We need a robot hand for our grasping experiments, built from three separate, identical finger modules that we can rearrange between runs. We'll build about 30 hands a year for ourselves and our partner labs. The hand should pinch a coin, or hold a 65 mm toy capsule and turn it 30° either way in its fingertips. The modules stand on our palm plates and benches, which are flat steel at least 4 mm thick. One person must be able to move a module in seconds, without tools and with a pull under 40 N. Keep each one within 60 x 110 mm on the plate (plug aside) and 250 mm tall with the finger straight, and the whole hand under 1.3 kg.

Each finger should reach at least 100 mm from its first knuckle. Taken one joint at a time, it should swing 15° each way, lean back 15°, bend 80° at the knuckle and curl 80° at the outer joints, all at 150° a second. Payload is 0.17 kg a fingertip, so half a kilo for the hand. A straight finger should also push with 8 N for a few seconds. We need to read the joint angles and how hard the finger is being driven, and to feel a touch of half a newton on the pad. Students will drive these fingers into things, so a knock mustn't break them.

The robot gives 24 V, and the hand may draw 140 W at most. It talks RS-485. The cell's stop must cut the motors but leave the electronics awake. It's all dry indoor lab use. We have an ordinary prototype workshop with mills, lathes, printers, sheet metal and woodworking, and regular suppliers for castings, forgings, mouldings, springs, gears, coatings and circuit boards.

## Design

**What the finger and its foot have to carry**

1. **Lengths.** Links of 48, 28 and 34 mm give 110 mm of reach. With the knuckle 114 mm above the plate, the straight finger is 224 mm tall. The middle of the pad is 97 mm from the knuckle and 211 mm above the plate.

2. **Grip.** 0.17 kg weighs 1.7 N, and at a friction of 0.5 it needs 3.3 N from the pad. The peak case is 8 N, which is 8 x 0.097 = 0.78 N m at the knuckle and 8 x 0.211 = 1.7 N m at the plate.

3. **Rolling the capsule.** Turning a 65 mm ball by 30° moves its skin 32.5 x 0.52 = 17 mm. From a swing axis 114.5 mm below the ball's middle that is about 8.5°. I give the swing ±20°, which leaves room for fingers that start off centre.

**Motors out of the finger**

4. **Tendon drive.** A servo strong enough is 23 x 12 x 27.5 mm. Laid across a joint, it makes the finger over 30 mm wide with its fork, too clumsy for two tips on a coin. Knocks would also go straight into its gears. All servos therefore sit in the housing and pull 0.7 mm polyethylene braid. Steel rope of that size wants wheels of about twenty diameters, 14 mm; the braid accepts the 5 mm guide idlers that fit inside the link.

5. **Four servos for three freedoms.** Six servos, two per freedom, would add 3 x 40 = 120 g and use up most of the mass margin. Three servos with closed loops could not set the tendons' tension separately. With four:
   - Two root flexors pass the swing axis on opposite sides. Their sum bends the root and their difference swings the finger.
   - The other two pass behind the root axis, open it, and work the middle joint.
   - Two crossed 0.5 mm tendons on equal drums of 5 mm radius make the tip follow the middle joint 1:1.

6. **Forces.** A spool of 4 mm pitch radius turns the servo's 0.3 N m into 75 N for long, and 0.9 N m at stall into 225 N. The braid breaks at 750 N, and at 670 N in its spliced eyes.
   - Middle joint at 8 N: the coupled tip makes the effective lever 49 + 21 = 70 mm, so the flexor needs 8 x 70 / 5.6 = 100 N, or 125 N at the spool if 80% arrives.
   - Root at 8 N: 776 / 6.4 = 121 N, plus 53 N to overcome the middle flexor behind the axis. The swing balance splits this into 114 and 61 N, or 134 and 72 N at the spools if 85% arrives.
   - Payload grip of 3.3 N: at most 55 N at any spool, inside the 75 N.
   - Swing: 0.17 kg at 113.5 mm is 0.19 N m against 0.41 N m rated. With the hand on its side this comes on top of the grip and adds 17 N at one spool, about 72 N in all before the finger's own weight.

7. **Sprung levers.** Each servo's tendon bends round an idler on a lever backed by a 90 N/mm spring. A load cell would read tension but give nothing in a knock. The lever yields, takes up slack, and carries a magnet over a Hall sensor that reads the pull. It meets its stop at about 195 N in the tendon; the controller limits current at 180 N.

8. **Housing layout.** Four servos abreast take 48 mm of the 60 mm width and leave no place for levers. Two rows of two face each other across a middle wall instead, with the levers outside the spools. Opposite spools share one bush in that wall, so a spool does not overhang its servo.

**Joints that survive a stall**

9. **Plain bushes.** The worst swing bush sees an estimated 325 N at stall. A ball bearing 683 has the right bore but a static rating of 130 N. Flanged PTFE-lined bushes on 3 mm shafts take 325 / (3 x 4) = 27 MPa of the 140 MPa they bear.

10. **Stops.** Teeth on the root core meet aluminium ledges on the gimbal at -22°. Shoulders stop the middle and tip joints at -1°. The other ends of travel are held by the controller.

**Holding on, and letting go by hand**

11. **Magnets on a lifting yoke.** Four 14 x 2 mm neodymium discs hold about 220 N across a 0.4 mm gap. From their centre to the foot's back edge is 35.6 mm, so the foot tips backwards at 7.8 N m, against 1.7 N m in use. A push of 37 N on the front of the pad tips it off: in that direction the mount is the finger's fuse. From a raised palm its 0.38 kg could then fall on someone, so the foot has an eye on its flank for a short tether. The fixed loop can't serve, because the handle slides 0.5 mm under it and would jam the cord. The tether comes in the box: 2 mm polyamide cord with a loop knotted every 20 mm. A snap hook on a strap round the wrist takes, by hand, the loop that leaves 50 to 70 mm of slack, enough for the foot to tip clear. The strap sits past the wrist's last joint and turns with the palm, or a turn of the hand would draw the cords tight and pull the modules off. The strength of eye, cord and strap has to be tested.

12. **Curved ramps.** Direct lifting needs the full 220 N. A straight ramp of 3 mm in 15 starts at 220 / 5 = 44 N, already over the limit. I use arcs of 83.5 mm radius that start near 1:10 and end near 3:10. The pull starts at 22 N plus 2 N of return springs, and about 30 N of magnet force remains at full lift. A fixed loop above the handle gives the thumb something to push on.

13. **Foot joint.** The tipping knock brings 37 x 0.203 = 7.5 N m to the foot's top. Two far screws, 25 mm from the leg's edge, take about 150 N each, so they run into steel square nuts and not into nylon threads.

**Sensing, supply and leads**

14. Three-axis Hall sensors read magnets at the swing, root and middle joints. A resistive film under the pad feels touch; a stiff carrier in the rubber brings pushes to it.

15. The supply plug has separate pins for motors and logic, so the stop cuts the motors and leaves the controller awake. The tension sensors sit on the drive board, where the motor rail would leave them dark after a stop, so the controller feeds them through the ribbon between the boards: four signals, the servos' bus, 3.3 V and ground take seven of its eight cores. The servos' encoders hang on the motor rail and go dark with it. Four stalled servos take 4 x 1.2 x 8.4 = 40 W, or 121 W for the hand.

16. The finger board's lead has one loop for the root and one for the swing. The touch leads run outside the flanks and slide through notches in the collar.

**Making 90 modules a year**

- Frame, foot, deck, handle, levers, cores, covers and shells: sintered PA12. It needs no moulds and allows the internal tunnels and pockets. Bearing seats and most pin holes are reamed afterwards.
- Gimbal: milled 6061-T6, because it carries the stop and a set screw's thread.
- Yoke: milled S235, nickel plated, to carry the magnets' flux. Ramps: laser-cut stainless steel.
- Spools: turned 303, with a broached spline. Idlers: turned phosphor bronze. Shafts of the root, middle and tip joints: hardened 420; the swing shaft is a bought dowel.
- Tip pad and stud pads: moulded nitrile rubber.
- Bought: servos, bushes, roller bearings, magnets, pins, screws, plugs, force film, and the tethers' cord, strap and snap hooks. Springs and boards are made to drawing.

**Putting a module together**

1. Fit pins, rollers and magnets to the yoke. Glue the ramps into the foot, then add yoke, handle, springs, deck and boards.
2. Build the finger with its backs open: lay in the tendon eyes, press their pins, snap on the back covers, join the links, then fit front covers and nail.
3. Press the bushes into the frame. Lower gimbal, idlers and shim on a slave pin, and push the swing shaft through.
4. Add saddle, collar and finger, then the levers, servo plates and servos. Knot each tendon to its spool in the hand before its servo goes home.
5. Screw the frame to the foot, plug in the leads, and close the shells. Tie the tether to the foot's eye.
6. Run in for 200 cycles, then set the tip with its adjuster, which covers about 14° each way.

**Check against the brief**

- 65 mm capsule, coin, 30° roll: travel is sufficient: a 40° roll is drawn within 16° of swing, and with two feet nose to nose a 21° root bend brings each pad 97 sin 21° + 7.6 cos 21° = 42 mm forward, past the foot's 41.3 mm; grip to be tested.
- No tools: met, the handle is pulled by hand. Steel plate: 7.8 N m of hold against 1.7 N m, but its 220 N has to be measured on 4 mm steel. Moving in seconds: to be timed. Pull: 24 N at the start and an estimated peak under 30 N on the handle, then about 34 N to lift the module off (30 N of magnet, 4 N of weight); to be tested.
- Footprint: met against 60 x 110 mm, 57 x 94.3 mm with the tether's eye and the handle at rest, and 109.3 mm long with it pulled. On a raised palm the tether's cord runs outside this, as the plug's lead does, but the brief excepts only the plug; I have yet to ask you about the cord. Height: met, 224 mm of 250. Reach: met, 110 mm against 100.
- Mass: met by estimate against 1,300 g, 1,150 g including a 10 g capsule, and about 1,170 g with the tethers and their strap.
- Joint travel, one at a time: met, ±20°, -20° to 90°, and 0° to 90°, against ±15°, -15° to 80°, and 80°. At a full root bend the controller narrows swing and curl.
- 150°/s: to be tested. A root flexor's spool needs 40 rpm for one joint, and 80 rpm when root and swing move together.
- Payload: 55 N against 75 N at the spool with the fingers upright, but about 72 N with the hand on its side; to be tested. The finger's weight has to be added, and past 75 N a stronger servo is needed.
- 8 N push: met by calculation, 134 N against the 180 N limit; tendon friction is to be tested, and so is the servo's heat in a few seconds at 0.54 N m, over its lasting 0.3 N m.
- Angles: met at the swing, root and middle joints; missed at the tip, which has no sensor and relies on its coupling. It needs a magnet and a Hall sensor too; their room and lead in the middle link have to be worked out.
- Driving force: met from about 14 N, where a lever lifts, to its stop at 195 N. Play in the levers may shift a reading by an estimated 7 N.
- 0.5 N touch: to be tested. I expect about 0.3 N from 17 to 28 mm above the tip joint, and promise nothing outside that. The pad runs from 13 to 33 mm, so the rest needs a larger carrier or a second film.
- Knocks: to be tested, above all from the side. A side push of 27 N on the pad, which just tips the foot, puts 27 x 0.1135 = 3.1 N m on the swing against 1.2 N m from its stalled servos, so the gimbal runs against the edge of the collar's opening, at about 21° of swing, and that nylon edge has to bear the rest.
- 140 W: about 136 W if the converters reach 90%; to be tested.
- RS-485: met, on plug pins 4 and 5. Motor stop: met for the controller, the joint sensors, the tension sensors and touch, which stay awake; missed for the servos' encoders, which lose their supply with the motors. They need a logic feed of their own, which may mean another servo.
- Dry indoor use: met; there are no seals.

Trade-offs I accept: the nylon frame yields an estimated 0.17 mm per newton at the pad, 1.4 mm at 8 N. Changing a tendon means taking out at least its servo and the covers. Nothing holds the release handle open.

One hazard stays open until there is a guard: there are no brakes, so after a stop only the gears' friction holds the fingers, and a grip may be lost. Half a kilo could drop on a hand or foot, so the cell needs a guard that keeps people from under a held load, after a stop too. Where it stands, and how its door stays shut until the load is down, depend on the cell and have to be worked out there with you, which is still to come.

I haven't drawn the guard, the tip's sensor, the encoders' feed or the wider touch sensing into the model that follows, and of the tether it has only the eye. Five things hold up its release: the guard and the test of the tether's strength for safety, the other three because the brief asks for them.

design.py (build123d, millimetres) builds the pieces and their assembly, and ends with product, the parts list, where each made piece names the folder of its shop programs. Its other words: bodies: what moves as one, the first standing still; joins: how the copies of a body hold; joints: a tree, each at 0 in the pose drawn; loose: taken away before the rest moves; stops: copies that meet at the end of a range; couples: gears, screws, belts and cables; followers: pushed along until they touch; springs: their two ends; cables: drawn only; order: each copy with the way it comes from, and how far; show: about six seconds of the product at work; stands: false if it is held, hung or bolted down; mounted: what a wall, door or bench holds; yearly: how many are made in a year; spec: the ratings, loads, sizes and flows of such a product; drives: what moves each axis; tools: tool points with their payload. Part 1 of 3:

FILE: design.py
"""Modular tendon hand: three equal finger modules on magnetic feet hold a toy capsule.

In a module x points to the gripping side, y across the flanks and z up. A link has its origin on its own joint.
"""
from functools import cache
from math import asin, atan2, cos, degrees, hypot, pi, radians, sin, sqrt

from build123d import *


# Layout: each module's x, y and heading, then the angles of its swing, root and middle joints
MODULES = {"left": (-45.5, -24.5, 41, -1.5, -0.35, 6), "right": (49, 2.5, 175, -3.5, 5.6, 2.5), "far": (-28, 65.5, -71, 3.5, 17.4, 5.5)}
CAPSULE_D, CAPSULE_AT = 65, (-4, -5, 212)
LATCH_W, LATCH_WINDOW, LATCH_SLIT, LATCH_TURN = 8, (3, 16), (-8, -0.5), -97

# Axes
SWING_Z, GIMBAL_RISE = 97.5, 16.5  # the swing axis lies under the collar's top
ROOT_L, MIDDLE_L, TIP_L = 48, 28, 34
SWING_RANGE, ROOT_RANGE, CURL_RANGE = (-20, 20), (-20, 90), (0, 90)
ROOT_STOP, CURL_STOP = -22, -1  # the hard stops of the root, and of the middle and tip joints

# Housing
HALF_W, BAND, BAND_IN = 25.5, 9, 22.5
TOP, TOP_HALF, CREASE = 105, 19.5, 100.5
EAVES, EAVES_RISE, EAVES_R, WALL, SEAM = 82.5, 3.5, 16, 1.5, 0.15
FRONT_EDGE, FRONT_APEX, BACK_EDGE, BACK_APEX = 32.5, 41, 26.5, 32.5
VENT_Z, VENT_W, VENT_COUNT = (34.5, 80.5), 2.5, 16
PORT_X, PORT_Y, PORT_TOP, PORT_WALL = 29.8, 18.9, 50.5, 1.1
USB_Z, PLUG_Z, USB_WINDOW = 41, 18.3, (3, 8.2)
USB_RISE, USB_H = 1.8, 2.5  # USB Micro-B socket of the raised kind, so that the plug's overmould of 10.6 x 8.5 clears the recess's wall
INLET_W, INLET_H, INLET_L, INLET_PINS_Y, INLET_PROUD = 14.1, 4, 5.6, 11.7, 0.3  # Harwin Datamate L-Tek, 5 poles, right-angle, through-hole
WING_X, WING_Z, WING_Y, LEG_SPAN, LEG_IN, LEG_TOP = (-16.3, 18.8), (34, 88), 23.8, (-12.2, 16.2), 19.8, 31.6  # the frame under the shells
PEG_Y, PEG_Z = 21.8, 95
FRONT_SCREW_X, BACK_SCREW_X, SHELL_SCREW_Y = 26, -22.6, 22.2

# Foot and magnetic mount
FOOT_H, FOOT_HALF, FOOT_BACK, FOOT_SEAT = 8, 26, 27, 4
TETHER_X, TETHER_Y, TETHER_Z, TETHER_AT, TETHER_D = (-20, -12), (-31, -24), 3, (-16, -27.5), 2.4  # the tether's eye, for a 2 mm cord
FRAME_SCREWS, FRAME_PEG_Y, FRAME_SCREW_L = [(x, y) for x in (-9, 13) for y in (-21.8, 21.8)], 22.6, 12
NUT_W, NUT_T, NUT_Z = 4, 1.2, 13.5  # square nut DIN 562 M2; the knock that tips the foot off its palm puts 155 N on each, 14 MPa under it
POSTS = [(x, y) for x in (-15.5, 19.5) for y in (-21.2, 21.2)]
YOKE_X, YOKE_Z, YOKE_L, YOKE_W, YOKE_T, YOKE_R = 9, 1.8, 35, 30, 8, 4
HOLD_D, HOLD_T, HOLD_SINK = 14, 2, 0.6  # N35, poles alternate; 220 N across the 0.4 gap, 30 N when lifted
HOLD_AT = [(x, y) for x in (-8.75, 8.75) for y in (-7.3, 7.3)]
AXLE_X, AXLE_H, YOKE_PIN_L, DRAW_PIN_Y, DRAW_PIN_DEPTH = 11, 5, 16, 11.5, 6
ROLLER_D, ROLLER_W, ROLLER_RACE = 7, 3, 4.3  # ball bearing 683ZZ, 130 N static; each of the four carries 55 N
LIFT, STROKE, RAMP_R = 3, 15, 80  # the ramps steepen from 1:10 to 3:10 as the magnets' pull falls, so the handle needs under 30 N
RAMP_Y, RAMP_T, RAMP_Z, RAMP_PLAY, POCKET_Y, LEDGES = 15.4, 3.04, 1, 0.05, 18.5, [(-18, -6.2), (2.2, 15.8)]
HANDLE_Z, HANDLE_END, ARM_Y, EAR_Y, BAR_T = (18, 23), -53, (13.5, 17.3), 22, 4.2
LEG_X, LEG_Y, LEG_Z, HANDLE_NOSE = (-34.3, -28.8), 21, 12, 24
RETURN_X, RETURN_Y, RETURN_Z, RETURN_D, RETURN_WIRE, RETURN_FREE = (-23.5, 12), 6, 21.2, 4, 0.45, 39
DECK_Z, LOOP_END, LOOP_BOW, LOOP_BAR, LOOP_Y = (23.5, 26.5), -44.5, 2.8, 5.2, (13, 18.3)
THUMB = (0.8, 11.5, 1)  # how far the pad stands out from the loop, its half width, and the step down to it

# Servos, spools and tension levers: two rows that face each other across the frame's middle wall
SERVO_L, SERVO_W, SERVO_H, SERVO_BOSS, SERVO_OFFSET = 23, 12, 27.5, 4, 5.5
TAB_DROP, TAB_T, TAB_PITCH = 7.4, 1.6, 28
SPLINE_D, SPLINE_ROOT, SPLINE_TEETH, SPLINE_L = 5, 4.5, 25, 3.2
WALL_X, WALL_T, WALL_Z = 3.85, 2.5, (34, 64.5)  # the levers' heads swing over the wall's top
SERVO_NOSE, SERVO_Y, SERVO_Z, LANE = 5.7, 6.2, 55, 4.6
SERVO_X, LEVER_X = (WALL_X - SERVO_NOSE, WALL_X + SERVO_NOSE), (WALL_X - LANE, WALL_X + LANE)
SPOOL_R, SPOOL_D, SPOOL_GROOVE, SPOOL_GAP, SPOOL_HOLE_R = 4, 11, (0.45, 2.45), 0.2, 4.55
SPOOL_W, SPOOL_SOCKET, JOURNAL_D, JOURNAL_GAP = 2.9, 3.1, 5.9, 0.8  # two journals share a bush; the stack that sets their gap strays by 0.5
SPOOL_L, SPOOL_PILOT = SERVO_NOSE - SPOOL_GAP - JOURNAL_GAP / 2, 4.3
SPOOL_BUSH, SPOOL_FLANGE, SHROUD_R, SHROUD_SLOT = (7, 6, 3), (8, 0.5), (5.7, 6.7), (-0.4, 6.2)
SPOOL_FLOOR = SPOOL_BUSH[2] / 2 - SPOOL_FLANGE[1]  # the bush's flange lies on it, and a tendon's knot has 1.6 of room above it
PLATE_X, PLATE_T, PLATE_Z, PLATE_SCREWS = SERVO_X[1] + TAB_DROP, 3, (39, 82), [(-11.3, 42), (11.3, 42), (0, 79.3)]
PIVOT_Y, PIVOT_Z, PIVOT_L, PIVOT_BOSS_D = 17, 48, 24, 6
LEVER_T, LEVER_W, LEVER_TAIL, LEVER_IDLER, LEVER_SWING = 5.2, 5, 16, (1.3, 23.5), 6.3
HEAD_T, HEAD_R, HEAD_FACE, HEAD_HALF = 7, 4.2, 3.8, 6.1  # the face holds the spring's shim clear of the idler's rim
LEVER_SPRING_D, LEVER_SPRING_WIRE, SPRING_RIB, TROUGH_TOP = 9, 1.8, 1.2, 78.2
TROUGH_ROOM = (-5.5, 5)  # floor and roof from the springs' axis; a spring's end and its shim sink as the lever swings
TIE_HALF, BACK_TIE, FRONT_TIE, TIE_LAP = 8, (-5.35, -3.6), (10.4, 13.05), 3.2  # two webs tie the trough's roof to the rails
SPRING_SHIM, LEVER_PRELOAD = (LEVER_SPRING_D, 5.5, 0.6), 0.2  # each lever's shim is chosen from 0.1 to 1.1, in tenths, to give its spring this preload

# Tendon way: pre-stretched polyethylene braid, on wheels of seven diameters or more, at most 6 degrees out of their planes
# The drive tendons break at 750 N, and at 670 in their spliced eyes, against 225 N at stall; two dead turns on the spool leave 65 N for its knot.
# At stall they press on the nylon drums with 46 MPa at most. The controller limits a servo's current as its lever nears the stop, at 180 N.
TENDON_D, COUPLING_D = 0.7, 0.5
# The lever idlers run on PTFE-lined bushes; the narrow bronze ones go on their hardened pins with MoS2 grease, and bear 28 MPa at most at the rated pull.
# At a friction of 0.1 a root tendon delivers 87% and a middle tendon 83% with the root fully bent.
IDLER_W, IDLER_BORE, IDLER_RIM, IDLER_FLARE, KEEPER_GAP = 1.6, 3.07, 0.6, 0.25, 0.25
LEVER_IDLER_W, IDLER_PLAY = 3, 0.25  # on each side of a wheel, in a sintered slot
GUIDE_R, SMALL_R, LARGE_R, GUIDE_BORE = 2.5, 3.4, 6.4, 2.07
SWING_LANES, ROOT_LANE, DRUM_LANE, MIDDLE_LANE, GROOVE = (7.15, 5.5, -2, -3.65), 1.85, 6.8, 2.95, 1
IDLER_SLOT = (ROOT_LANE - IDLER_W / 2 - IDLER_PLAY, ROOT_LANE + IDLER_W / 2 + IDLER_PLAY)
ROOT_DRUM_R, MIDDLE_DRUM_R, COUPLING_R = 6.4, 5.6, 5
ROOT_ANCHOR, FLEXOR_ANCHOR, COUPLING_KNOT, TIP_LANES, EXTENSOR_EYE = (-5.3, 6.2), (-5, 6.4), (-2.6, -6.6), (-2.3, 2.3), (3.05, 4.35)
TIP_SPRING_D, TIP_SPRING_WIRE, TIP_SPRING_Z, CAP_T, CAP_SPIGOT, CAP_BORE, CAP_RELIEF, CAP_ROOM = 3.4, 0.6, (14.5, 23.5), 0.8, (2, 7.7), 0.8, (1.2, 5.5), 0.6
TIP_BEND_R, TIP_BEND_Z, ADJUSTER_BOSS, ADJUSTER_Z = 4, 9.6, (4.2, 15.6), 19.4  # the adjuster goes 1.2 each way, which turns the tip by 14 degrees
ADJUSTER_D, M2_PITCH, ADJUSTER_L, ADJUSTER_HEAD, ADJUSTER_NECK, ADJUSTER_PORT = 2, 0.4, 5.6, (3.6, 2.2), (1.5, 0.9), 1

# Collar and gimbal
COLLAR_Z, OPENING_X, OPENING_Y, NOTCH_Y = 95.5, 6.2, 15.3, 16.1
RAIL_X, RAIL_Z, SEAT_HALF, LEAD_WINDOW = (-11, 14.5), 82.3, 3.6, ((12.5, 19), (86.5, 91))
COLLAR_SCREWS, COLLAR_SEAT = [(x, y) for x in (-11.2, 11.2) for y in (-7, 7)], 97.8
LUG_R, LUG_Y, GIMBAL_X, NECK_X, NECK_R = 6, (8.4, 11.5), 5.6, 7, 2.6
BLADE_X, BLADE_H, GIMBAL_R, LEDGE = (-1.15, 4.65), 4.5, 2.6, (2.3, 6.3, 9.6)
SWING_X, SWING_MAGNET, SADDLE_PEG_Y, SADDLE_EYE = sum(BLADE_X) / 2, (4, 2), 3.1, (-4.4, 4.6, 5.2)
SET_SCREW, EYE_SLIT, TOOTH_RELIEF = (2.5, 3), 1, (2.3, 3, 12)
PRESS, SLIP, KNURL = 0.02, 0.03, 0.06  # holes for pins, under and over size, and the rise of a pin's knurl
# Every joint turns in two flanged PTFE-lined bushes that bear 140 MPa. With the servos stalled the worst carries 325 N at the swing,
# 280 N at the root and 180 N at the middle joint: 27 MPa on its lining and 22 on the nylon round it
SHAFT_D, BUSH_D, FLANGE_D, FLANGE_T, LONG_BUSH, SHORT_BUSH = 3, 4.5, 7, 0.75, 4, 3
BUSH_SEAT, END_PLAY = BUSH_D - 0.1, 0.2  # a press fit in nylon; from a flange to the cheek that it runs on
SWING_SHIM, SWING_PLAY = (6, SHAFT_D + 0.1, 0.3), 0.05  # the shim is chosen from none to 0.6 to leave this between the parts on the swing shaft
SWING_FACES = (SWING_LANES[3] - IDLER_W / 2 - SWING_PLAY - SWING_SHIM[2] - FLANGE_T, SWING_LANES[0] + IDLER_W / 2 + SWING_PLAY + FLANGE_T)
SWING_SHAFT_L, SHAFT_TAP, SHAFT_OVER = 22, 5, 0.4  # a joint shaft is so much longer than its fork: its screws seat on it and can't close the fork
RING_D, RING_BORE, RING_T, POST_R, SADDLE_HALF = 8, 3.5, 1.5, 5.25, IDLER_SLOT[1] + 0.8

# Finger
ROOT_THICK, ROOT_HALF, MIDDLE_THICK, MIDDLE_HALF = 8.7, 11.5, 8.2, 10.5
COVER_T, COVER_GAP, BEVEL, BEVEL_R, PARTING = 1, 0.15, 3, 2.8, 1.4
STRIP, STRIP_SINK, HEAD_SEAT = 2.7, 0.5, 10
GUIDE_PIN_Z, COUPLING_PIN, EXTENSOR_ANCHOR = 9.5, (1.7, 36), (-1.6, 10.5)  # the pins that end in the flank strips
TAB_SLOT, ROOT_SLOT, ROOT_TONGUE, ROOT_HUB = 3, 3.5, 6.3, 8.1
MIDDLE_SLOT, MIDDLE_TONGUE, TIP_TONGUE, FIN, PLAY = 3.45, 5.9, 4.7, 1.4, 0.3
MIDDLE_FORK, TIP_FORK, HUB_SLOT = MIDDLE_TONGUE + 0.45, TIP_TONGUE + 0.45, SADDLE_HALF + 0.25
ROOT_WINDOW, MIDDLE_WINDOW = ROOT_L - 9.6, MIDDLE_L - 8.3
TOOTH_R, TOOTH_BACK = 10.2, ((-0.6, -10.2), (-4.8, -5))  # the root's stop tooth, as it stands at the stop
SHOULDER, TIP_SHOULDER = (-4.6, 4.45, -1.2), (-5.6, -2)  # inner corners of the stop shoulders of the middle and tip joints
TAB_THICK, TAB_TOP, CHANNEL_X = 1.9, (3.5, 10), 5.7
ROOT_BARBS, MIDDLE_BARBS, BARB_L, BARB = (17, 36), (15.5,), 6, 0.5
ROOT_STUDS = [(y, 16.7 + 4.6 * k + (0 if y else 2.3)) for y in (-4.8, 0, 4.8) for k in range(4)]
MIDDLE_STUDS = [(y, 10.8 + 3.9 * k + (0 if y else 1.95)) for y in (-3.9, 0, 3.9) for k in range(2)]
ROOT_STUD_D, MIDDLE_STUD_D, STUD_PROUD, MAT_T = 3.4, 3, 0.9, 0.8
NAIL_X, NAIL_HALF, NAIL_ROUND, TIP_HALF, TIP_HUB_R = (-8.4, -4), 9.2, 12, 8.8, 6.5
PAD_ROWS = [(13, 7.3, 9.1), (17, 7.8, 9.1), (21, 7.6, 9), (25, 6.4, 8.6), (28, 4.5, 7.6), (30.5, 2, 6.1), (32.3, -0.6, 4.2), (33.4, -2.8, 1.9)]  # z, front, half width
SPADE_HALF, SPADE_TOP = 4.6, 30.2
TOUCH_AT, TOUCH_TILT, TOUCH_D, TOUCH_T, PUCK_D, PUCK_H = (0.3, 0, 22.5), 15, 7.6, 0.3, 4.6, 0.5
CARRIER_Z, CARRIER_HALF, CARRIER_T = (15.2, SPADE_TOP), SPADE_HALF, 1.7  # the plate behind the pad, which brings a touch anywhere on it to the sensor
TIP_SCREW_Z, TIP_DOWEL, LEAD_X, LEAD_Z, LEAD_D = 7.2, (-1.9, 11), 0.35, 14, 1.1

# Boards and their sockets, in the module's or the link's frame
DRIVE_Z, DRIVE_T, DRIVE_X, DRIVE_HALF, TAIL_ROOM = 28, 1.2, (-22.5, 25), 19.3, 1.3
SERVO_SOCKETS, DRIVE_POWER, DRIVE_LINK = [(21.5, -5), (21.5, 5), (-19, -5), (-19, 5)], (20.5, 14), (16.5, -13.5)
CONTROL_X, CONTROL_T, CONTROL_HALF, CONTROL_Z = 29.4, 1.6, 17, (9, 46)
CONTROL_SCREWS = [(-13.5, 33.5), (13.5, 30.5)]
CONTROL_LINK, CONTROL_FINGER, CONTROL_SWING, CONTROL_TOUCH, CONTROL_POWER = (1, 39.6), (-11.6, 41), (-11.6, 26), (-11.6, 15.5), (3.5, 11.8)
SENSOR_LEAD_D, CORE_D, PAD_STEP, SOCKET_FLOOR, SIDE_FLOOR, PIN_ROW = 1.2, 0.5, 1.4, 0.8, 1.35, 0.5
SENSOR_T, FINGER_BOARD_X, FINGER_BOARD_HALF, FINGER_BOARD_Z = 0.8, -4.9, 7.4, (11, 37)
FINGER_BOARD_SCREWS, FINGER_WIRES, LEAD_CLAMP_Z, SENSOR_TAB, SENSOR_REACH = [(-5.2, 24), (5.2, 24)], (0, 14), (17, 18.6), (2.3, 5.2), 7
SWING_BOARD_X, SWING_BOARD_HALF, SWING_BOARD_Z, SWING_BOARD_HOLES, SWING_WIRES = (-0.9, 4.7), 10.9, 86.7, (5, 9), (1.9, -7.6)

SIDES = (-1, 1)
CUT, KEEP = Mode.SUBTRACT, Mode.INTERSECT
UPWARD = (Align.CENTER, Align.CENTER, Align.MIN)
FAR = 60
POCKET_X = (YOKE_X - YOKE_L / 2 - STROKE, YOKE_X + YOKE_L / 2)
PIVOT_BOSS_HALF = LANE - LEVER_T / 2 - PLAY
MIDDLE_RING_Y = MIDDLE_FORK - END_PLAY - SHORT_BUSH - RING_T
ROOT_SHAFT_L, FINGER_SHAFT_L = 2 * LUG_Y[1] + SHAFT_OVER, 2 * HEAD_SEAT + SHAFT_OVER
LEAD_WRAP, EYE_WAY, EYE_MOUTH = POST_R + 0.25, Vector(0.2, 0.65, -0.75), Vector(0, 0.75, 0.65)


def across(y):
    """The sketch plane (x, z) at y; it extrudes toward -y."""
    return Plane.XZ.offset(-y)


def both(half):
    return -half, half


def slab(x, y, z, mode=Mode.ADD):
    """A block between two values on each axis."""
    with Locations((min(x), min(y), min(z))):
        Box(abs(x[1] - x[0]), abs(y[1] - y[0]), abs(z[1] - z[0]), align=Align.MIN, mode=mode)


def patch(u, v, radius=0, mode=Mode.ADD):
    """A rectangle between two values on each axis of the sketch."""
    with Locations((sum(u) / 2, sum(v) / 2)):
        size = abs(u[1] - u[0]), abs(v[1] - v[0])
        RectangleRounded(*size, radius, mode=mode) if radius else Rectangle(*size, mode=mode)


def rod(d, start, end, mode=Mode.ADD):
    way = Vector(end) - Vector(start)
    with Locations(Plane(origin=start, z_dir=way)):
        Cylinder(d / 2, way.length, align=UPWARD, mode=mode)


def bore(d, mouth, end, lead=0.3):
    """A hole with a lead-in chamfer at its mouth."""
    way = Vector(end) - Vector(mouth)
    plane = Plane(origin=mouth, z_dir=way)
    section = Wire.make_polygon([(0, 0, 0), (d / 2 + lead, 0, 0), (d / 2, 0, lead), (d / 2, 0, way.length), (0, 0, way.length)])
    revolve(plane * Face(section), Axis(mouth, way), mode=CUT)


def spline_outline(play=0.0):
    """Servo spline, 25 teeth on 5 mm."""
    radii = [(SPLINE_ROOT if k % 2 else SPLINE_D) / 2 + play for k in range(2 * SPLINE_TEETH)]
    return [(r * cos(k * pi / SPLINE_TEETH), r * sin(k * pi / SPLINE_TEETH)) for k, r in enumerate(radii)]


# ---------------------------------------------------------------- housing


def shell_body(edge, apex, inset):
    """A shell's volume on the +x side: side profiles lofted from flank to flank, in three facets that carry on the band's top and its two bevels."""
    half = HALF_W - inset
    with BuildPart() as body:
        for start, end, count in ((-half, -TOP_HALF, 3), (-TOP_HALF, TOP_HALF, 8), (TOP_HALF, half, 3)):
            for k in range(count + 1):
                y = start + (end - start) * k / count
                x = apex - (apex - edge) * (y / HALF_W) ** 2
                ridge = TOP - (TOP - CREASE) * max(abs(y) - TOP_HALF, 0) / (HALF_W - TOP_HALF)
                slope = (ridge - EAVES - EAVES_RISE * (1 - (y / HALF_W) ** 6)) / (x - BAND)
                roof = ridge - inset * hypot(1, slope) * 1.05
                x, inner, floor = x - inset * 1.05, BAND - 2 - inset, FOOT_H - inset
                with BuildSketch(across(y)) as side:
                    Polygon((inner, floor), (x, floor), (x, roof - slope * (x - BAND)), (inner, roof + slope * (BAND - inner)), align=None)
                    fillet(side.vertices().group_by(Axis.X)[-1].sort_by(Axis.Y)[-1], EAVES_R - inset)
            loft()
    return body.part


def shell_blank(edge, apex, screw_x):
    outer, room = shell_body(edge, apex, 0), shell_body(edge, apex, WALL)
    with BuildPart() as shell:
        add(outer)
        add(room, mode=CUT)
        split(bisect_by=Plane.YZ.offset(BAND + SEAM))
        slab((0, BAND + VENT_W), both(FAR), VENT_Z, CUT)
        for s in SIDES:
            # screw boss with the seat of an M2 insert, and the peg that holds the top
            with BuildSketch(Plane.XY.offset(FOOT_H)):
                patch((screw_x - 2.8, screw_x + 2.8), (s * (SHELL_SCREW_Y - 2.8), s * (HALF_W - 0.3)), 1.2)
            extrude(amount=8)
            rod(3, (screw_x, s * SHELL_SCREW_Y, FOOT_H), (screw_x, s * SHELL_SCREW_Y, FOOT_H + 6), CUT)
            slab((BAND + SEAM, BAND + 4), (s * (PEG_Y - 1.6), s * (HALF_W - 0.5)), (PEG_Z - 2, PEG_Z + 2))
            rod(2.4, (BAND + 1, s * PEG_Y, PEG_Z), (BAND - 2.3, s * PEG_Y, PEG_Z))
    return shell.part


def make_front_shell():
    blank, outer = shell_blank(FRONT_EDGE, FRONT_APEX, FRONT_SCREW_X), shell_body(FRONT_EDGE, FRONT_APEX, 0.4)
    with BuildPart() as lining:
        add(outer)
        slab((PORT_X - PORT_WALL, FAR), (PORT_Y - PORT_WALL, FAR), (FOOT_H, PORT_TOP + WALL), KEEP)
    with BuildPart() as shell:
        add(blank)
        add(lining.part)
        # recessed corner with the openings for the USB Micro-B service socket and the Datamate supply socket, which stands through the wall and leans on it
        slab((PORT_X, FAR), (PORT_Y, FAR), (0, PORT_TOP), CUT)
        face = CONTROL_X + CONTROL_T
        slab([face + USB_RISE + USB_H / 2 + x for x in both(USB_WINDOW[0] / 2)], (CONTROL_HALF, PORT_Y + 1), [USB_Z + z for z in both(USB_WINDOW[1] / 2)], CUT)
        slab((PORT_X - PORT_WALL - 0.2, face + INLET_H + 0.25), (CONTROL_HALF, PORT_Y + 3.8), [PLUG_Z + z for z in both(INLET_W / 2 + 0.25)], CUT)
    return shell.part


def make_back_shell():
    blank = shell_blank(BACK_EDGE, BACK_APEX, -BACK_SCREW_X)
    with BuildPart() as shell:
        add(mirror(blank, Plane.YZ, mode=Mode.PRIVATE))
        # mouth for the handle and the loop
        slab((-FAR, BACK_SCREW_X - 2.9), both(EAR_Y), (0, DECK_Z[1] + 0.4), CUT)
    return shell.part


def vent_comb():
    """The ribbed vent at the +x edge of the +y band."""
    with BuildPart() as comb:
        slab((BAND - 1, BAND + VENT_W + 1), (BAND_IN, WING_Y), (VENT_Z[0] - 1, VENT_Z[1] + 1))
        slab((BAND - 1, BAND + VENT_W - PLAY), (BAND_IN, HALF_W - 0.7), (VENT_Z[0] + PLAY, VENT_Z[1] - PLAY))
        pitch = (VENT_Z[1] - VENT_Z[0]) / VENT_COUNT
        with BuildSketch(across(HALF_W)), Locations((BAND + VENT_W / 2, sum(VENT_Z) / 2)), GridLocations(0, pitch, 1, VENT_COUNT):
            Rectangle(VENT_W, pitch / 2)
        extrude(amount=HALF_W - BAND_IN, mode=CUT)
    return comb.part


def swung(y, z):
    """Where a point of the +y lever stands in the module at the lever's full swing."""
    a = radians(LEVER_SWING)
    return PIVOT_Y + y * cos(a) - z * sin(a), PIVOT_Z + y * sin(a) + z * cos(a)


def keepers(radius, angles, x):
    """A curved guard on both sides of the swing idlers, nearer to their rims than a tendon is thick."""
    inner = radius + IDLER_RIM + KEEPER_GAP
    with BuildSketch(Plane.YZ, mode=Mode.PRIVATE) as guard:
        Polygon((0, 0), *[(2 * inner * cos(radians(a)), 2 * inner * sin(radians(a))) for a in angles], align=None)
        mirror(about=Plane.YZ)
        Circle(inner + 0.85, mode=KEEP)
        Circle(inner, mode=CUT)
    extrude(Pos(x[0], 0, SWING_Z) * guard.sketch, amount=x[1] - x[0], dir=(1, 0, 0))


def make_frame():
    comb = vent_comb()
    combs = [side.rotate(Axis.Z, turn) for side in (comb, comb.mirror(Plane.YZ)) for turn in (0, 180)]
    (back, front), plate, spring_z = SWING_FACES, PLATE_X - PLATE_T - WALL_X, PIVOT_Z + LEVER_IDLER[1]
    with BuildPart() as frame:
        # the two flank bands
        with BuildSketch(Plane.YZ):
            Polygon((HALF_W, FOOT_H), (HALF_W, CREASE), (TOP_HALF, TOP), (TOP_HALF, RAIL_Z), (BAND_IN, RAIL_Z), (BAND_IN, FOOT_H), align=None)
            mirror(about=Plane.YZ)
        extrude(amount=BAND, both=True)
        # under the shells each band spreads into a wide leg and two wings, which take the grip's moment from the rails to the foot: 0.17 mm a newton at the pad
        with BuildSketch(Plane.YZ.offset(LEG_SPAN[0])):
            Polygon((WING_Y, FOOT_H), (WING_Y, WING_Z[0]), (BAND_IN, WING_Z[0]), (BAND_IN, LEG_TOP + 1), (LEG_IN, LEG_TOP - 2.6), (LEG_IN, FOOT_H), align=None)
            mirror(about=Plane.YZ)
        extrude(amount=LEG_SPAN[1] - LEG_SPAN[0])
        for s in SIDES:
            with BuildSketch(across(s * WING_Y)):
                Polygon(*[(x, LEG_TOP) for x in LEG_SPAN], *[(WING_X[1], z) for z in WING_Z], *[(WING_X[0], z) for z in WING_Z[::-1]], align=None)
                for t in SIDES:
                    patch((t * BAND, t * (BAND + VENT_W)), VENT_Z, mode=CUT)
            extrude(amount=s * (WING_Y - BAND_IN))
        # two deep rails carry the swing bushes: 22 MPa with the servos stalled, 8 at the rated grip
        slab(RAIL_X, both(BAND_IN), (RAIL_Z, PEG_Z - 2.3))
        slab(RAIL_X, both(TOP_HALF), (RAIL_Z, COLLAR_Z))
        slab((-OPENING_X, front), both(TOP_HALF), (RAIL_Z, TOP), CUT)
        # their seats are whole rings, reamed in line
        for s, x in zip(SIDES, SWING_FACES):
            with BuildSketch(Plane.YZ.offset(x)), Locations((0, SWING_Z - 3)):
                SlotCenterToCenter(6, 2 * SEAT_HALF, rotation=90)
            extrude(amount=s * (LONG_BUSH - FLANGE_T))
            bore(BUSH_SEAT, (x, 0, SWING_Z), (s * FAR, 0, SWING_Z))
        keepers(LARGE_R, (-50, -15), (BLADE_X[1] + 0.1, front))
        keepers(SMALL_R, (-40, -5), (-OPENING_X, BLADE_X[0] - 0.2))
        for x, y in COLLAR_SCREWS:
            rod(4.8, (x, y, RAIL_Z + 4), (x, y, COLLAR_Z))
            bore(1.6, (x, y, COLLAR_Z), (x, y, COLLAR_Z - 7))
        # middle wall, and on it the shrouds of the spools and the trough of the lever springs, whose ends stop the levers
        slab((WALL_X - WALL_T / 2, WALL_X + WALL_T / 2), both(BAND_IN), WALL_Z)
        low, high = (swung(LEVER_IDLER[0] - HEAD_FACE, z - PIVOT_Z) for z in (WALL_Z[1], TROUGH_TOP))
        with BuildSketch(Plane.YZ.offset(WALL_X)):
            patch(both(low[0]), (SERVO_Z, WALL_Z[1]))
            with Locations((-SERVO_Y, SERVO_Z), (SERVO_Y, SERVO_Z)):
                Circle(SHROUD_R[1])
        extrude(amount=SERVO_NOSE - 0.25, both=True)
        with BuildSketch(Plane.YZ.offset(WALL_X)):
            Polygon(low, high, (-high[0], high[1]), (-low[0], low[1]), align=None)
        extrude(amount=LANE + LEVER_SPRING_D / 2 + 0.1, both=True)
        for y, z in PLATE_SCREWS:
            rod(4.8, (WALL_X - plate, y, z), (WALL_X + plate, y, z))
        # the trough's roof hangs on both rails, so the rib between the springs is held at top and bottom
        with BuildSketch(Plane.XZ):
            (outer, inner), roof, lap = BACK_TIE, TROUGH_TOP - 1, RAIL_Z + TIE_LAP
            Polygon((outer, roof), (inner, roof), (inner, lap), (-OPENING_X, lap), (-OPENING_X, RAIL_Z), (outer, RAIL_Z - OPENING_X - outer), align=None)
            patch(FRONT_TIE, (roof, RAIL_Z))
        extrude(amount=TIE_HALF, both=True)
        # pedestal of the swing board, with its peg
        screw, peg = SWING_BOARD_HOLES
        slab((0, 4.2), (-3, SWING_BOARD_HALF - 0.9), (TROUGH_TOP - 1, SWING_BOARD_Z))
        rod(1.6, (SWING_WIRES[0], peg, SWING_BOARD_Z), (SWING_WIRES[0], peg, SWING_BOARD_Z + 1))
        bore(1.3, (SWING_WIRES[0], screw, SWING_BOARD_Z), (SWING_WIRES[0], screw, SWING_BOARD_Z - 6.5))
        for s in SIDES:
            rod(3, (0, s * FRAME_PEG_Y, FOOT_H), (0, s * FRAME_PEG_Y, FOOT_H - 2))
            slab((front, FAR), [s * y for y in LEAD_WINDOW[0]], LEAD_WINDOW[1], CUT)
            # this boss and the servo plate's hub keep each lever's magnet over its Hall sensor
            rod(PIVOT_BOSS_D, *[(WALL_X + x, s * PIVOT_Y, PIVOT_Z) for x in both(PIVOT_BOSS_HALF)])
            rod(SHAFT_D, (-FAR, s * PIVOT_Y, PIVOT_Z), (FAR, s * PIVOT_Y, PIVOT_Z), CUT)
            rod(SPOOL_BUSH[0] - 0.1, (-FAR, s * SERVO_Y, SERVO_Z), (FAR, s * SERVO_Y, SERVO_Z), CUT)
            with BuildSketch(across(s * SPRING_RIB)), Locations((WALL_X, spring_z)):
                patch(both(LANE + LEVER_SPRING_D / 2 + 0.5), TROUGH_ROOM)
            extrude(amount=-s * (low[0] - SPRING_RIB), mode=CUT)
            for t in SIDES:
                bore(2.8, (t * BAND, s * PEG_Y, PEG_Z), (t * (BAND - 3), s * PEG_Y, PEG_Z))
                # a spool's room, and the slot by which its tendon leaves
                floor, mouth = WALL_X + t * SPOOL_FLOOR, WALL_X + t * (SERVO_NOSE - 0.25)
                rod(2 * SHROUD_R[0], (mouth, s * SERVO_Y, SERVO_Z), (floor, s * SERVO_Y, SERVO_Z), CUT)
                slab((mouth, WALL_X + t * (SERVO_NOSE - SPOOL_GAP - SPOOL_W)), (s * SERVO_Y, s * PIVOT_Y), [SERVO_Z + z for z in SHROUD_SLOT], CUT)
        for t in SIDES:
            for y, z in PLATE_SCREWS:
                bore(1.6, (WALL_X + t * plate, y, z), (WALL_X + t * (plate - 6), y, z))
        # a window in the leg holds each nut against turning
        for x, y in FRAME_SCREWS:
            rod(2.3, (x, y, FOOT_H), (x, y, FOOT_SEAT + FRAME_SCREW_L + 1.5), CUT)
            slab([x + v for v in both(NUT_W / 2 + 0.15)], [y + v for v in both(NUT_W / 2)], (NUT_Z, NUT_Z + NUT_T + PLAY), CUT)
        add(combs)
    return frame.part


def make_servo_plate():
    """The front one; the back one is the same, turned about the middle wall."""
    middle, inner = SERVO_Z + SERVO_OFFSET, PLATE_X - PLATE_T
    with BuildPart() as plate:
        with BuildSketch(Plane.YZ.offset(inner)):
            patch(both(21.5), PLATE_Z, 3)
            patch(both(SERVO_Y + SERVO_W / 2 + PLAY), (middle - SERVO_L / 2 - PLAY, middle + SERVO_L / 2 + PLAY), mode=CUT)
        extrude(amount=PLATE_T)
        for s in SIDES:
            for z in (middle - TAB_PITCH / 2, middle + TAB_PITCH / 2):
                rod(4.2, (PLATE_X, s * SERVO_Y, z), (inner - 0.6, s * SERVO_Y, z))
                bore(1.6, (PLATE_X, s * SERVO_Y, z), (inner - 0.6, s * SERVO_Y, z))
            hub = (LEVER_X[1] + LEVER_T / 2 + PLAY, s * PIVOT_Y, PIVOT_Z)
            rod(PIVOT_BOSS_D, hub, (PLATE_X, s * PIVOT_Y, PIVOT_Z))
            bore(SHAFT_D + SLIP, hub, (PLATE_X, s * PIVOT_Y, PIVOT_Z))
        for y, z in PLATE_SCREWS:
            rod(2.3, (PLATE_X, y, z), (inner, y, z), CUT)
    return plate.part


def make_collar():
    """The top of the band; its ears and screws lie under the shells."""
    front, ear = SWING_FACES[1], TOP - 2.4
    with BuildPart() as collar:
        slab(both(BAND), both(TOP_HALF - SEAM), (COLLAR_Z, TOP))
        with BuildSketch(Plane.XZ):
            Polygon((-13.6, COLLAR_Z), (RAIL_X[1], COLLAR_Z), (RAIL_X[1], ear - 3.3), (BAND, ear), (-BAND, ear), (-13.6, ear - 3.9), align=None)
        extrude(amount=12, both=True)
        # opening for the gimbal and its idlers, with a notch at each end for the fingertip leads
        with BuildSketch(Plane.XY.offset(COLLAR_Z)):
            patch(both(OPENING_X), both(OPENING_Y), 1)
            patch((0, front - 0.55), both(10.5), 1)
            patch(both(1), both(NOTCH_Y + 0.9), 0.8)
        extrude(amount=TOP - COLLAR_Z, mode=CUT)
        with BuildSketch(Plane.XZ):
            Polygon((-OPENING_X, TOP - 0.7), (OPENING_X, TOP - 0.7), (OPENING_X + 0.7, TOP), (-OPENING_X - 0.7, TOP), align=None)
        extrude(amount=OPENING_Y - 1, both=True, mode=CUT)
        # the root's stop teeth sweep past this bevel
        wide, deep, half = TOOTH_RELIEF
        with BuildSketch(Plane.XZ):
            Polygon((-OPENING_X, TOP - deep), (-OPENING_X, TOP), (-OPENING_X - wide, TOP), align=None)
        extrude(amount=half, both=True, mode=CUT)
        # it bridges the rings of the swing bushes, and leaves both ends of their shaft free
        slab(both(FAR), both(SEAT_HALF + PLAY), (COLLAR_Z, SWING_Z + SEAT_HALF + PLAY), CUT)
        for s in SIDES:
            slab((s * BAND, s * FAR), both(SEAT_HALF + PLAY), (COLLAR_Z, TOP), CUT)
        slab((0, front), both(10.5), (COLLAR_Z, SWING_Z), CUT)
        slab((0, BAND), both(10.5), (TOP - PLAY, TOP), CUT)
        for x, y in COLLAR_SCREWS:
            rod(2.3, (x, y, COLLAR_Z), (x, y, TOP), CUT)
            rod(4.2, (x, y, COLLAR_SEAT), (x, y, TOP), CUT)
    return collar.part


# ---------------------------------------------------------------- magnetic mount


def make_foot():
    with BuildPart() as foot:
        with BuildSketch():
            with BuildLine():
                nose = FRONT_EDGE + 0.5
                Polyline((nose, FOOT_HALF), (-FOOT_BACK, FOOT_HALF), (-FOOT_BACK, -FOOT_HALF), (nose, -FOOT_HALF))
                ThreePointArc((nose, -FOOT_HALF), (FRONT_APEX + 0.3, 0), (nose, FOOT_HALF))
            make_face()
        extrude(amount=FOOT_H)
        chamfer(foot.edges().group_by(Axis.Z)[0], 0.4)
        # the tether's eye on the flank stands clear of the palm, so that the cord passes under it
        with BuildSketch(Plane.XY.offset(TETHER_Z)):
            patch(TETHER_X, TETHER_Y, 2)
        extrude(amount=FOOT_H - TETHER_Z)
        bore(TETHER_D, (*TETHER_AT, FOOT_H), (*TETHER_AT, TETHER_Z), 0.2)
        # pocket of the yoke and its ramps, whose ends stop the stroke; window of the magnets
        with BuildSketch(Plane.XY.offset(RAMP_Z)):
            patch(POCKET_X, both(POCKET_Y))
        extrude(amount=FOOT_H, mode=CUT)
        with BuildSketch():
            patch((POCKET_X[0] + 1.4, POCKET_X[1] - 1.4), both(HOLD_AT[1][1] + HOLD_D / 2 + PLAY), HOLD_D / 2)
        extrude(amount=RAMP_Z, mode=CUT)
        for s in SIDES:
            # wall and ledges that guide the handle
            slab((POSTS[0][0] - 2.5, POSTS[2][0]), (s * POCKET_Y, s * (POCKET_Y + 1.1)), (FOOT_H, DECK_Z[0] - 0.2))
            for x in LEDGES:
                slab(x, (s * RAMP_Y, s * POCKET_Y), (YOKE_Z + AXLE_H + LIFT + ROLLER_D / 2 + PLAY, HANDLE_Z[0] - 0.2))
            bore(3.3, (0, s * FRAME_PEG_Y, FOOT_H), (0, s * FRAME_PEG_Y, FOOT_H - 2.5))
        for x, y in POSTS:
            rod(5.2, (x, y, FOOT_H), (x, y, DECK_Z[0]))
            bore(1.7, (x, y, DECK_Z[0]), (x, y, DECK_Z[0] - 9))
        for x, y in FRAME_SCREWS + SHELL_SCREWS:
            rod(2.4, (x, y, 0), (x, y, FOOT_H), CUT)
            rod(4.4, (x, y, 0), (x, y, FOOT_SEAT), CUT)
    return foot.part


def make_yoke():
    with BuildPart() as yoke:
        with BuildSketch():
            RectangleRounded(YOKE_L, YOKE_W, YOKE_R)
        extrude(amount=YOKE_T)
        with BuildSketch(), Locations(*HOLD_AT):
            Circle(HOLD_D / 2 + 0.05)
        extrude(amount=HOLD_SINK, mode=CUT)
        for s in SIDES:
            bore(SHAFT_D - PRESS, (0, s * DRAW_PIN_Y, YOKE_T), (0, s * DRAW_PIN_Y, 0), 0.2)
            for x in both(AXLE_X):
                bore(SHAFT_D - PRESS, (x, s * YOKE_W / 2, AXLE_H), (x, 0, AXLE_H), 0.2)
    return yoke.part


def make_ramp():
    """Flat, as it lies on the laser: x and y are the module's x and z. One arc for each of two rollers."""
    slope, half = atan2(LIFT, STROKE), asin(hypot(LIFT, STROKE) / 2 / RAMP_R)
    start, radius, over = slope - half, RAMP_R + ROLLER_D / 2, radians(1)

    def arc(roller):
        x, z = roller + RAMP_R * sin(start), YOKE_Z + AXLE_H + RAMP_R * cos(start)
        return [(x - radius * sin(a), z - radius * cos(a)) for a in (start - over, slope, slope + half + over)]

    first, second, (tail, nose) = arc(YOKE_X + AXLE_X), arc(YOKE_X - AXLE_X), (POCKET_X[0] + RAMP_PLAY, POCKET_X[1] - 2)
    (_, low), (peak, high) = first[0], first[2]
    with BuildPart() as ramp:
        with BuildSketch():
            with BuildLine():
                Polyline(second[2], (tail, high), (tail, RAMP_Z), (nose, RAMP_Z), (nose, low), first[0])
                ThreePointArc(*first)
                Polyline(first[2], (peak - 0.6, high), (peak - 0.6, low), second[0])
                ThreePointArc(*second)
            make_face()
        extrude(amount=RAMP_T)
    return ramp.part


def make_handle():
    low, high = HANDLE_Z
    with BuildPart() as handle:
        # leg across the back, open at the bottom between its two posts
        with BuildSketch(Plane.XY.offset(LEG_Z)):
            patch(LEG_X, both(LEG_Y), 1.5)
        extrude(amount=high - LEG_Z)
        slab(LEG_X, both(9), (LEG_Z, low - 2), CUT)
        slab((LEG_X[1], HANDLE_NOSE), both(POCKET_Y - 0.25), HANDLE_Z)
        for s in SIDES:
            slab((HANDLE_END + 3, LEG_X[1] + 5), (s * ARM_Y[0], s * ARM_Y[1]), HANDLE_Z)
            # ear: a wedge that a finger or a changing tool hooks behind
            with BuildSketch(Plane.XY.offset(low - 2)) as ear:
                Polygon((HANDLE_END, s * 9.5), (HANDLE_END, s * EAR_Y), (HANDLE_END + 2.5, s * EAR_Y), (HANDLE_END + 5.5, s * ARM_Y[1]),
                        (HANDLE_END + 5.5, s * ARM_Y[0]), (HANDLE_END + 3.5, s * 9.5), align=None)
                fillet(ear.vertices(), 1)
            extrude(amount=high - low + 2, dir=(0, 0, 1))
        # cross bar, dipped in the middle
        with BuildSketch(Plane.YZ.offset(HANDLE_END + 0.2)):
            with BuildLine():
                ThreePointArc((-12, high - 0.5), (0, high - 2.2), (12, high - 0.5))
                Polyline((12, high - 0.5), (12, low - 2), (-12, low - 2), (-12, high - 0.5))
            make_face()
        extrude(amount=BAR_T)
        # a window that saves weight; the bosses in which the yoke's draw pins rise
        with BuildSketch(Plane.XY.offset(low)):
            patch((RETURN_X[1] + 3, HANDLE_NOSE - 3), both(7), 2)
        extrude(amount=high - low, mode=CUT)
        boss, tail = YOKE_Z + YOKE_T + LIFT + PLAY, RETURN_X[1] - RETURN_FREE - 0.6
        for s in SIDES:
            rod(6.4, (YOKE_X, s * DRAW_PIN_Y, boss), (YOKE_X, s * DRAW_PIN_Y, low))
            bore(SHAFT_D + 0.1, (YOKE_X, s * DRAW_PIN_Y, boss), (YOKE_X, s * DRAW_PIN_Y, high))
            # a channel that takes the spring at its free length, and in its floor a slot for the deck's wedge
            y, half = s * RETURN_Y, RETURN_D / 2 + 0.2
            rod(2 * half, (tail, y, RETURN_Z), (RETURN_X[1], y, RETURN_Z), CUT)
            slab((tail, RETURN_X[1]), (y - half, y + half), (RETURN_Z, high), CUT)
            slab((tail, RETURN_X[0] + STROKE + PLAY), (y - 1.2, y + 1.2), HANDLE_Z, CUT)
    return handle.part


def bowed(back, front, half, radius):
    """A rounded rectangle whose back edge is bowed like the loop."""
    with BuildSketch() as outline:
        with BuildLine():
            edge = back + LOOP_BOW * (half / LOOP_Y[1]) ** 2
            ThreePointArc((edge, -half), (back, 0), (edge, half))
            Polyline((edge, half), (front, half), (front, -half), (edge, -half))
        make_face()
        fillet(outline.vertices(), radius)
    return outline.sketch


def make_deck():
    low, high = DECK_Z
    outline, window = bowed(LOOP_END, CONTROL_X - 2.5, LOOP_Y[1], 3), bowed(LOOP_END + LOOP_BAR, -BACK_APEX + 1.5, LOOP_Y[0], 0.8)
    thumb = bowed(LOOP_END - THUMB[0], LOOP_END + LOOP_BOW, THUMB[1], 0.4)
    with BuildPart() as deck:
        # the fixed loop holds the module against the pull on the handle
        with BuildSketch(Plane.XY.offset(low)):
            add(outline)
            add(window, mode=CUT)
        extrude(amount=high - low)
        chamfer(deck.faces().sort_by(Axis.Z)[-1].edges(), 0.7)
        # the thumb's pad along the loop's bow
        extrude(Plane.XY.offset(low) * thumb, amount=high - low - THUMB[2], dir=(0, 0, 1))
        with BuildSketch(Plane.XY.offset(low)):
            patch((RETURN_X[1] + 2, 24), both(10), 3)
        extrude(amount=high - low, mode=CUT)
        for x, y in POSTS:
            with BuildSketch(Plane.XY.offset(low)), Locations((x, y * 0.9)):
                SlotCenterToCenter(abs(y) * 0.2, 5.2, rotation=90)
            extrude(amount=high - low)
            rod(5.2, (x, y, low), (x, y, DRIVE_Z))
            rod(2.5, (x, y, low), (x, y, DRIVE_Z), CUT)
        # pockets for the pins of the drive board's sockets
        with BuildSketch(Plane.XY.offset(high)):
            with Locations(*SERVO_SOCKETS[2:]):
                RectangleRounded(4, 7.4, 1)
            with Locations(DRIVE_POWER):
                RectangleRounded(5.4, 4, 1)
        extrude(amount=-TAIL_ROOM, mode=CUT)
        # as the deck comes down, a wedge enters behind each handle spring and pushes it on to its seat
        tail, under = RETURN_X[1] - RETURN_FREE - 0.3, RETURN_Z - RETURN_D / 2
        for s in SIDES:
            with BuildSketch(across(s * RETURN_Y)):
                Polygon((tail, low), (tail, under - 5.5), (tail + 0.3, under - 5.5), (RETURN_X[0], under), (RETURN_X[0], low), align=None)
            extrude(amount=1, both=True)
        # uprights that carry the controller
        for y, z in CONTROL_SCREWS:
            slab((POCKET_X[1] + 0.4, CONTROL_X), (y - 2.5, y + 2.5), (CONTROL_Z[0] + 4, z + 3))
            slab((DRIVE_X[1] + 0.5, CONTROL_X), (y - 2.5, y + 2.5), (low, z + 3))
            bore(1.6, (CONTROL_X, y, z), (DRIVE_X[1], y, z))
        # room for the pins of the supply socket
        slab((POCKET_X[1], CONTROL_X), [INLET_PINS_Y + y for y in both(1.5)], (CONTROL_Z[0], low), CUT)
    return deck.part


def make_spring(outer, wire, length):
    with BuildPart() as spring:
        with BuildSketch():
            Circle(outer / 2)
            Circle(outer / 2 - wire, mode=CUT)
        extrude(amount=length)
    return spring.part


def make_handle_spring():
    return make_spring(RETURN_D, RETURN_WIRE, RETURN_X[1] - RETURN_X[0])


def make_lever_spring():
    return make_spring(LEVER_SPRING_D, LEVER_SPRING_WIRE, LEVER_SPRING_Y[1] - LEVER_SPRING_Y[0])


def make_tip_spring():
    return make_spring(TIP_SPRING_D, TIP_SPRING_WIRE, TIP_SPRING_Z[1] - TIP_SPRING_Z[0])


# ---------------------------------------------------------------- tendon drive


def make_spool():
    """A spline socket at one end and a journal at the other: it is carried on both sides of its tendon."""
    with BuildPart() as spool:
        with BuildSketch(Plane.XZ):
            patch((0, SPOOL_D / 2), (0, SPOOL_W))
            patch((0, JOURNAL_D / 2), (0, SPOOL_L))
            patch((SPOOL_R - TENDON_D / 2, SPOOL_D), SPOOL_GROOVE, mode=CUT)
        revolve(axis=Axis.Z)
        with BuildSketch():
            Polygon(*spline_outline(0.02), align=None)
        extrude(amount=SPOOL_SOCKET, mode=CUT)
        # the pilot runs on under the spline as room for the broach's chips
        rod(SPLINE_ROOT, (0, 0, 0), (0, 0, SPOOL_PILOT), CUT)
        # the groove takes three turns side by side; two stay on, and behind them the tendon is knotted through the outer flange
        rod(1, (SPOOL_HOLE_R, 0, SPOOL_W), (SPOOL_HOLE_R, 0, sum(SPOOL_GROOVE) / 2), CUT)
    return spool.part


def make_idler(radius, bore_d=IDLER_BORE, width=IDLER_W):
    floor, rim, half = radius - TENDON_D / 2, radius + IDLER_RIM, TENDON_D / 2
    with BuildPart() as idler:
        with BuildSketch(Plane.XZ):
            patch((bore_d / 2, rim), both(width / 2))
            Polygon((floor, -half), (rim, -half - IDLER_FLARE), (rim, half + IDLER_FLARE), (floor, half), align=None, mode=CUT)
        revolve(axis=Axis.Z)
    return idler.part


def make_guide_idler():
    return make_idler(GUIDE_R, GUIDE_BORE)


def make_small_idler():
    return make_idler(SMALL_R)


def make_large_idler():
    return make_idler(LARGE_R)


def make_lever_idler():
    return make_idler(SMALL_R, BUSH_D - PRESS, LEVER_IDLER_W)

def make_lever():
    """Pivot at the origin, on the x axis. The spring stands in line with the idler; at rest the head lies on the band, which keeps the tendon in its groove."""
    (y, z), slot, wheel = LEVER_IDLER, TENDON_D / 2 + 0.6, LEVER_IDLER_W / 2 + IDLER_PLAY
    face, nest = y - HEAD_FACE, SMALL_R + IDLER_RIM + KEEPER_GAP
    with BuildPart() as lever:
        with BuildSketch(Plane.YZ):
            patch(both(LEVER_W / 2), (-LEVER_TAIL, 0))
            SlotArc(Edge.make_line((0, 0), LEVER_IDLER), LEVER_W)
            Circle(3.2)
        extrude(amount=LEVER_T / 2, both=True)
        with BuildSketch(Plane.YZ):
            with Locations(LEVER_IDLER):
                Circle(HEAD_R)
            Polygon((face, z - HEAD_HALF), (y - 1, z - HEAD_HALF), (y + 2, z), (y - 1, z + HEAD_HALF), (face, z + HEAD_HALF), align=None)
            patch((-FAR, face), both(FAR), mode=CUT)
        extrude(amount=HEAD_T / 2, both=True)
        slab(both(slot), both(FAR), (6, FAR), CUT)
        # the spring's spigot ties the two cheeks together
        rod(LEVER_SPRING_D - 2 * LEVER_SPRING_WIRE - 0.3, (0, face + 0.5, z), (0, face - 2.2 - SPRING_SHIM[2], z))
        with BuildSketch(Plane.YZ), Locations((y + nest, z)):
            SlotCenterToCenter(2 * nest, 2 * nest)
        extrude(amount=wheel, both=True, mode=CUT)
        rod(IDLER_BORE, (-LEVER_T / 2, 0, 0), (LEVER_T / 2, 0, 0), CUT)
        rod(SHAFT_D, (-HEAD_T / 2, y, z), (HEAD_T / 2, y, z), CUT)
        # pocket of the tension magnet
        rod(3.1, (0, 0, -LEVER_TAIL), (0, 0, 2 - LEVER_TAIL), CUT)
    return lever.part


def make_spring_cap():
    """The back coupling tendon is knotted behind it. Its spigot meets the shelf before the spring is overstrained; from there the tendon holds the tip."""
    d, length = CAP_SPIGOT
    with BuildPart() as cap:
        rod(TIP_SPRING_D, (0, 0, 0), (0, 0, CAP_T))
        rod(d, (0, 0, 0), (0, 0, -length))
        rod(CAP_BORE, (0, 0, -length), (0, 0, CAP_T), CUT)
        rod(CAP_RELIEF[0], (0, 0, -length), (0, 0, CAP_RELIEF[1] - length), CUT)
    return cap.part


def make_adjuster():
    """A hollow M2 screw with a capstan head, behind which the front coupling tendon is knotted. Origin under the head."""
    (head, height), (neck, relief) = ADJUSTER_HEAD, ADJUSTER_NECK
    with BuildPart() as screw:
        rod(ADJUSTER_D, (0, 0, -relief), (0, 0, -ADJUSTER_L))
        chamfer(screw.edges().sort_by(Axis.Z)[0], 0.25)
        rod(neck, (0, 0, 0), (0, 0, -relief))
        rod(head, (0, 0, 0), (0, 0, height))
        rod(CAP_BORE, (0, 0, -ADJUSTER_L), (0, 0, height), CUT)
        for x, y in ((head, 0), (0, head)):
            rod(ADJUSTER_PORT, (-x, -y, height / 2), (x, y, height / 2), CUT)
    return screw.part


def gimbal_side():
    """The gimbal seen from a flank: a round lug on a waisted neck."""
    neck_z = GIMBAL_RISE - sqrt((LUG_R + NECK_R) ** 2 - NECK_X ** 2)
    with BuildSketch() as side:
        patch(both(GIMBAL_X), (-BLADE_H, neck_z))
        Polygon((-NECK_X, neck_z), (NECK_X, neck_z), (0, GIMBAL_RISE), align=None)
        with Locations((-NECK_X, neck_z), (NECK_X, neck_z)):
            Circle(NECK_R, mode=CUT)
        with Locations((0, GIMBAL_RISE)):
            Circle(LUG_R)
    return side.sketch


def make_gimbal():
    """Origin on the swing axis."""
    (inner, outer), (ledge_x, ledge_y, ledge_z), side = LUG_Y, LEDGE, gimbal_side()
    with BuildPart() as gimbal:
        extrude(Plane.XZ * side, amount=outer, both=True)
        # the fork; in front it leaves two ledges, on which the root link's teeth stop
        with BuildSketch(Plane.YZ.offset(ledge_x)):
            patch(both(inner), (BLADE_H, FAR), GIMBAL_R)
        extrude(amount=-FAR, mode=CUT)
        with BuildSketch(Plane.YZ.offset(ledge_x)):
            patch(both(ledge_y), (BLADE_H, FAR), GIMBAL_R)
            patch(both(inner), (ledge_z, FAR))
        extrude(amount=FAR, mode=CUT)
        for s, face in zip(SIDES, BLADE_X):
            slab((face, s * FAR), both(inner), both(FAR), CUT)
            bore(SHAFT_D, (0, s * outer, GIMBAL_RISE), (0, 0, GIMBAL_RISE))
            bore(SHAFT_D, (face, 0, 0), (SWING_X, 0, 0))
            rod(2.1, (SWING_X, s * SADDLE_PEG_Y, BLADE_H), (SWING_X, s * SADDLE_PEG_Y, BLADE_H - 2), CUT)
        # a set screw locks the swing shaft
        rod(SET_SCREW[0], (SWING_X, 0, BLADE_H), (SWING_X, 0, 0), CUT)
        rod(SWING_MAGNET[0] + 0.1, (SWING_X, 0, -BLADE_H), (SWING_X, 0, SWING_MAGNET[1] - BLADE_H), CUT)
    return gimbal.part


def make_saddle():
    """On the gimbal, round the root shaft: it holds the root's ring magnet still, cradles an idler on each side of it, and grips the sensor lead."""
    axis, nest, (post, cheek) = (0, GIMBAL_RISE), SMALL_R + IDLER_RIM + KEEPER_GAP, IDLER_SLOT
    eye, way = Vector(SADDLE_EYE), EYE_WAY.normalized()
    with BuildPart() as saddle:
        slab((BLADE_X[0], BLADE_X[1] - PLAY), both(3.7), (BLADE_H, BLADE_H + 1.8))
        slab((BLADE_X[0], LEDGE[0]), both(SADDLE_PEG_Y + 1), (BLADE_H, BLADE_H + 1.8))
        slab((BLADE_X[0], 3), both(TAB_SLOT - PLAY), (BLADE_H, GIMBAL_RISE))
        rod(2 * POST_R, (0, -SADDLE_HALF, GIMBAL_RISE), (0, SADDLE_HALF, GIMBAL_RISE))
        for s in SIDES:
            rod(1.9, (SWING_X, s * SADDLE_PEG_Y, BLADE_H), (SWING_X, s * SADDLE_PEG_Y, BLADE_H - 1.7))
            # the idler drops in from above; the tendon enters under the guard at the back
            with BuildSketch(across(s * post)), Locations(axis):
                Circle(nest)
                patch((0.1 - nest, FAR), (-1.1, FAR))
                patch((-FAR, -2), (-FAR, -1.6))
            extrude(amount=-s * (cheek - post), mode=CUT)
        rod(RING_D + 0.1, (0, -post, GIMBAL_RISE), (0, post, GIMBAL_RISE), CUT)
        rod(SHAFT_D + PLAY, (0, -FAR, GIMBAL_RISE), (0, FAR, GIMBAL_RISE), CUT)
        # the lead lies in a groove round the magnet, and is pushed sideways into the slit eye
        with BuildSketch(Plane.XZ, mode=Mode.PRIVATE) as groove, Locations((0, GIMBAL_RISE + LEAD_WRAP + 0.1)):
            Circle(SENSOR_LEAD_D / 2 + 0.1)
        revolve(Rot(0, 0, 90) * groove.sketch, Axis((0, 0, GIMBAL_RISE), (0, -1, 0)), 115, mode=CUT)
        revolve(Rot(0, 0, 90) * groove.sketch, Axis((0, 0, GIMBAL_RISE), (0, 1, 0)), 30, mode=CUT)
        slab((eye.X, 1), (3.7, 5.6), (BLADE_H, BLADE_H + 1.5))
        rod(3.1, eye - way * 1.2, eye + way * 1.2)
        rod(SENSOR_LEAD_D + 0.3, eye - way * 3, eye + way * 3, CUT)
        with Locations(Plane(origin=eye, x_dir=way, z_dir=EYE_MOUTH)):
            Box(6, EYE_SLIT, 3, align=UPWARD, mode=CUT)
    return saddle.part


def make_shaft(length):
    """Tapped M2 at both ends."""
    with BuildPart() as shaft:
        Cylinder(SHAFT_D / 2, length)
        chamfer(shaft.edges().filter_by(GeomType.CIRCLE), 0.2)
        for s in SIDES:
            rod(2, (0, 0, s * length / 2), (0, 0, s * (length / 2 - SHAFT_TAP)), CUT)
            rod(1.6, (0, 0, s * length / 2), (0, 0, s * (length / 2 - SHAFT_TAP - 1.2)), CUT)
    return shaft.part


def make_root_shaft():
    return make_shaft(ROOT_SHAFT_L)


def make_finger_shaft():
    return make_shaft(FINGER_SHAFT_L)
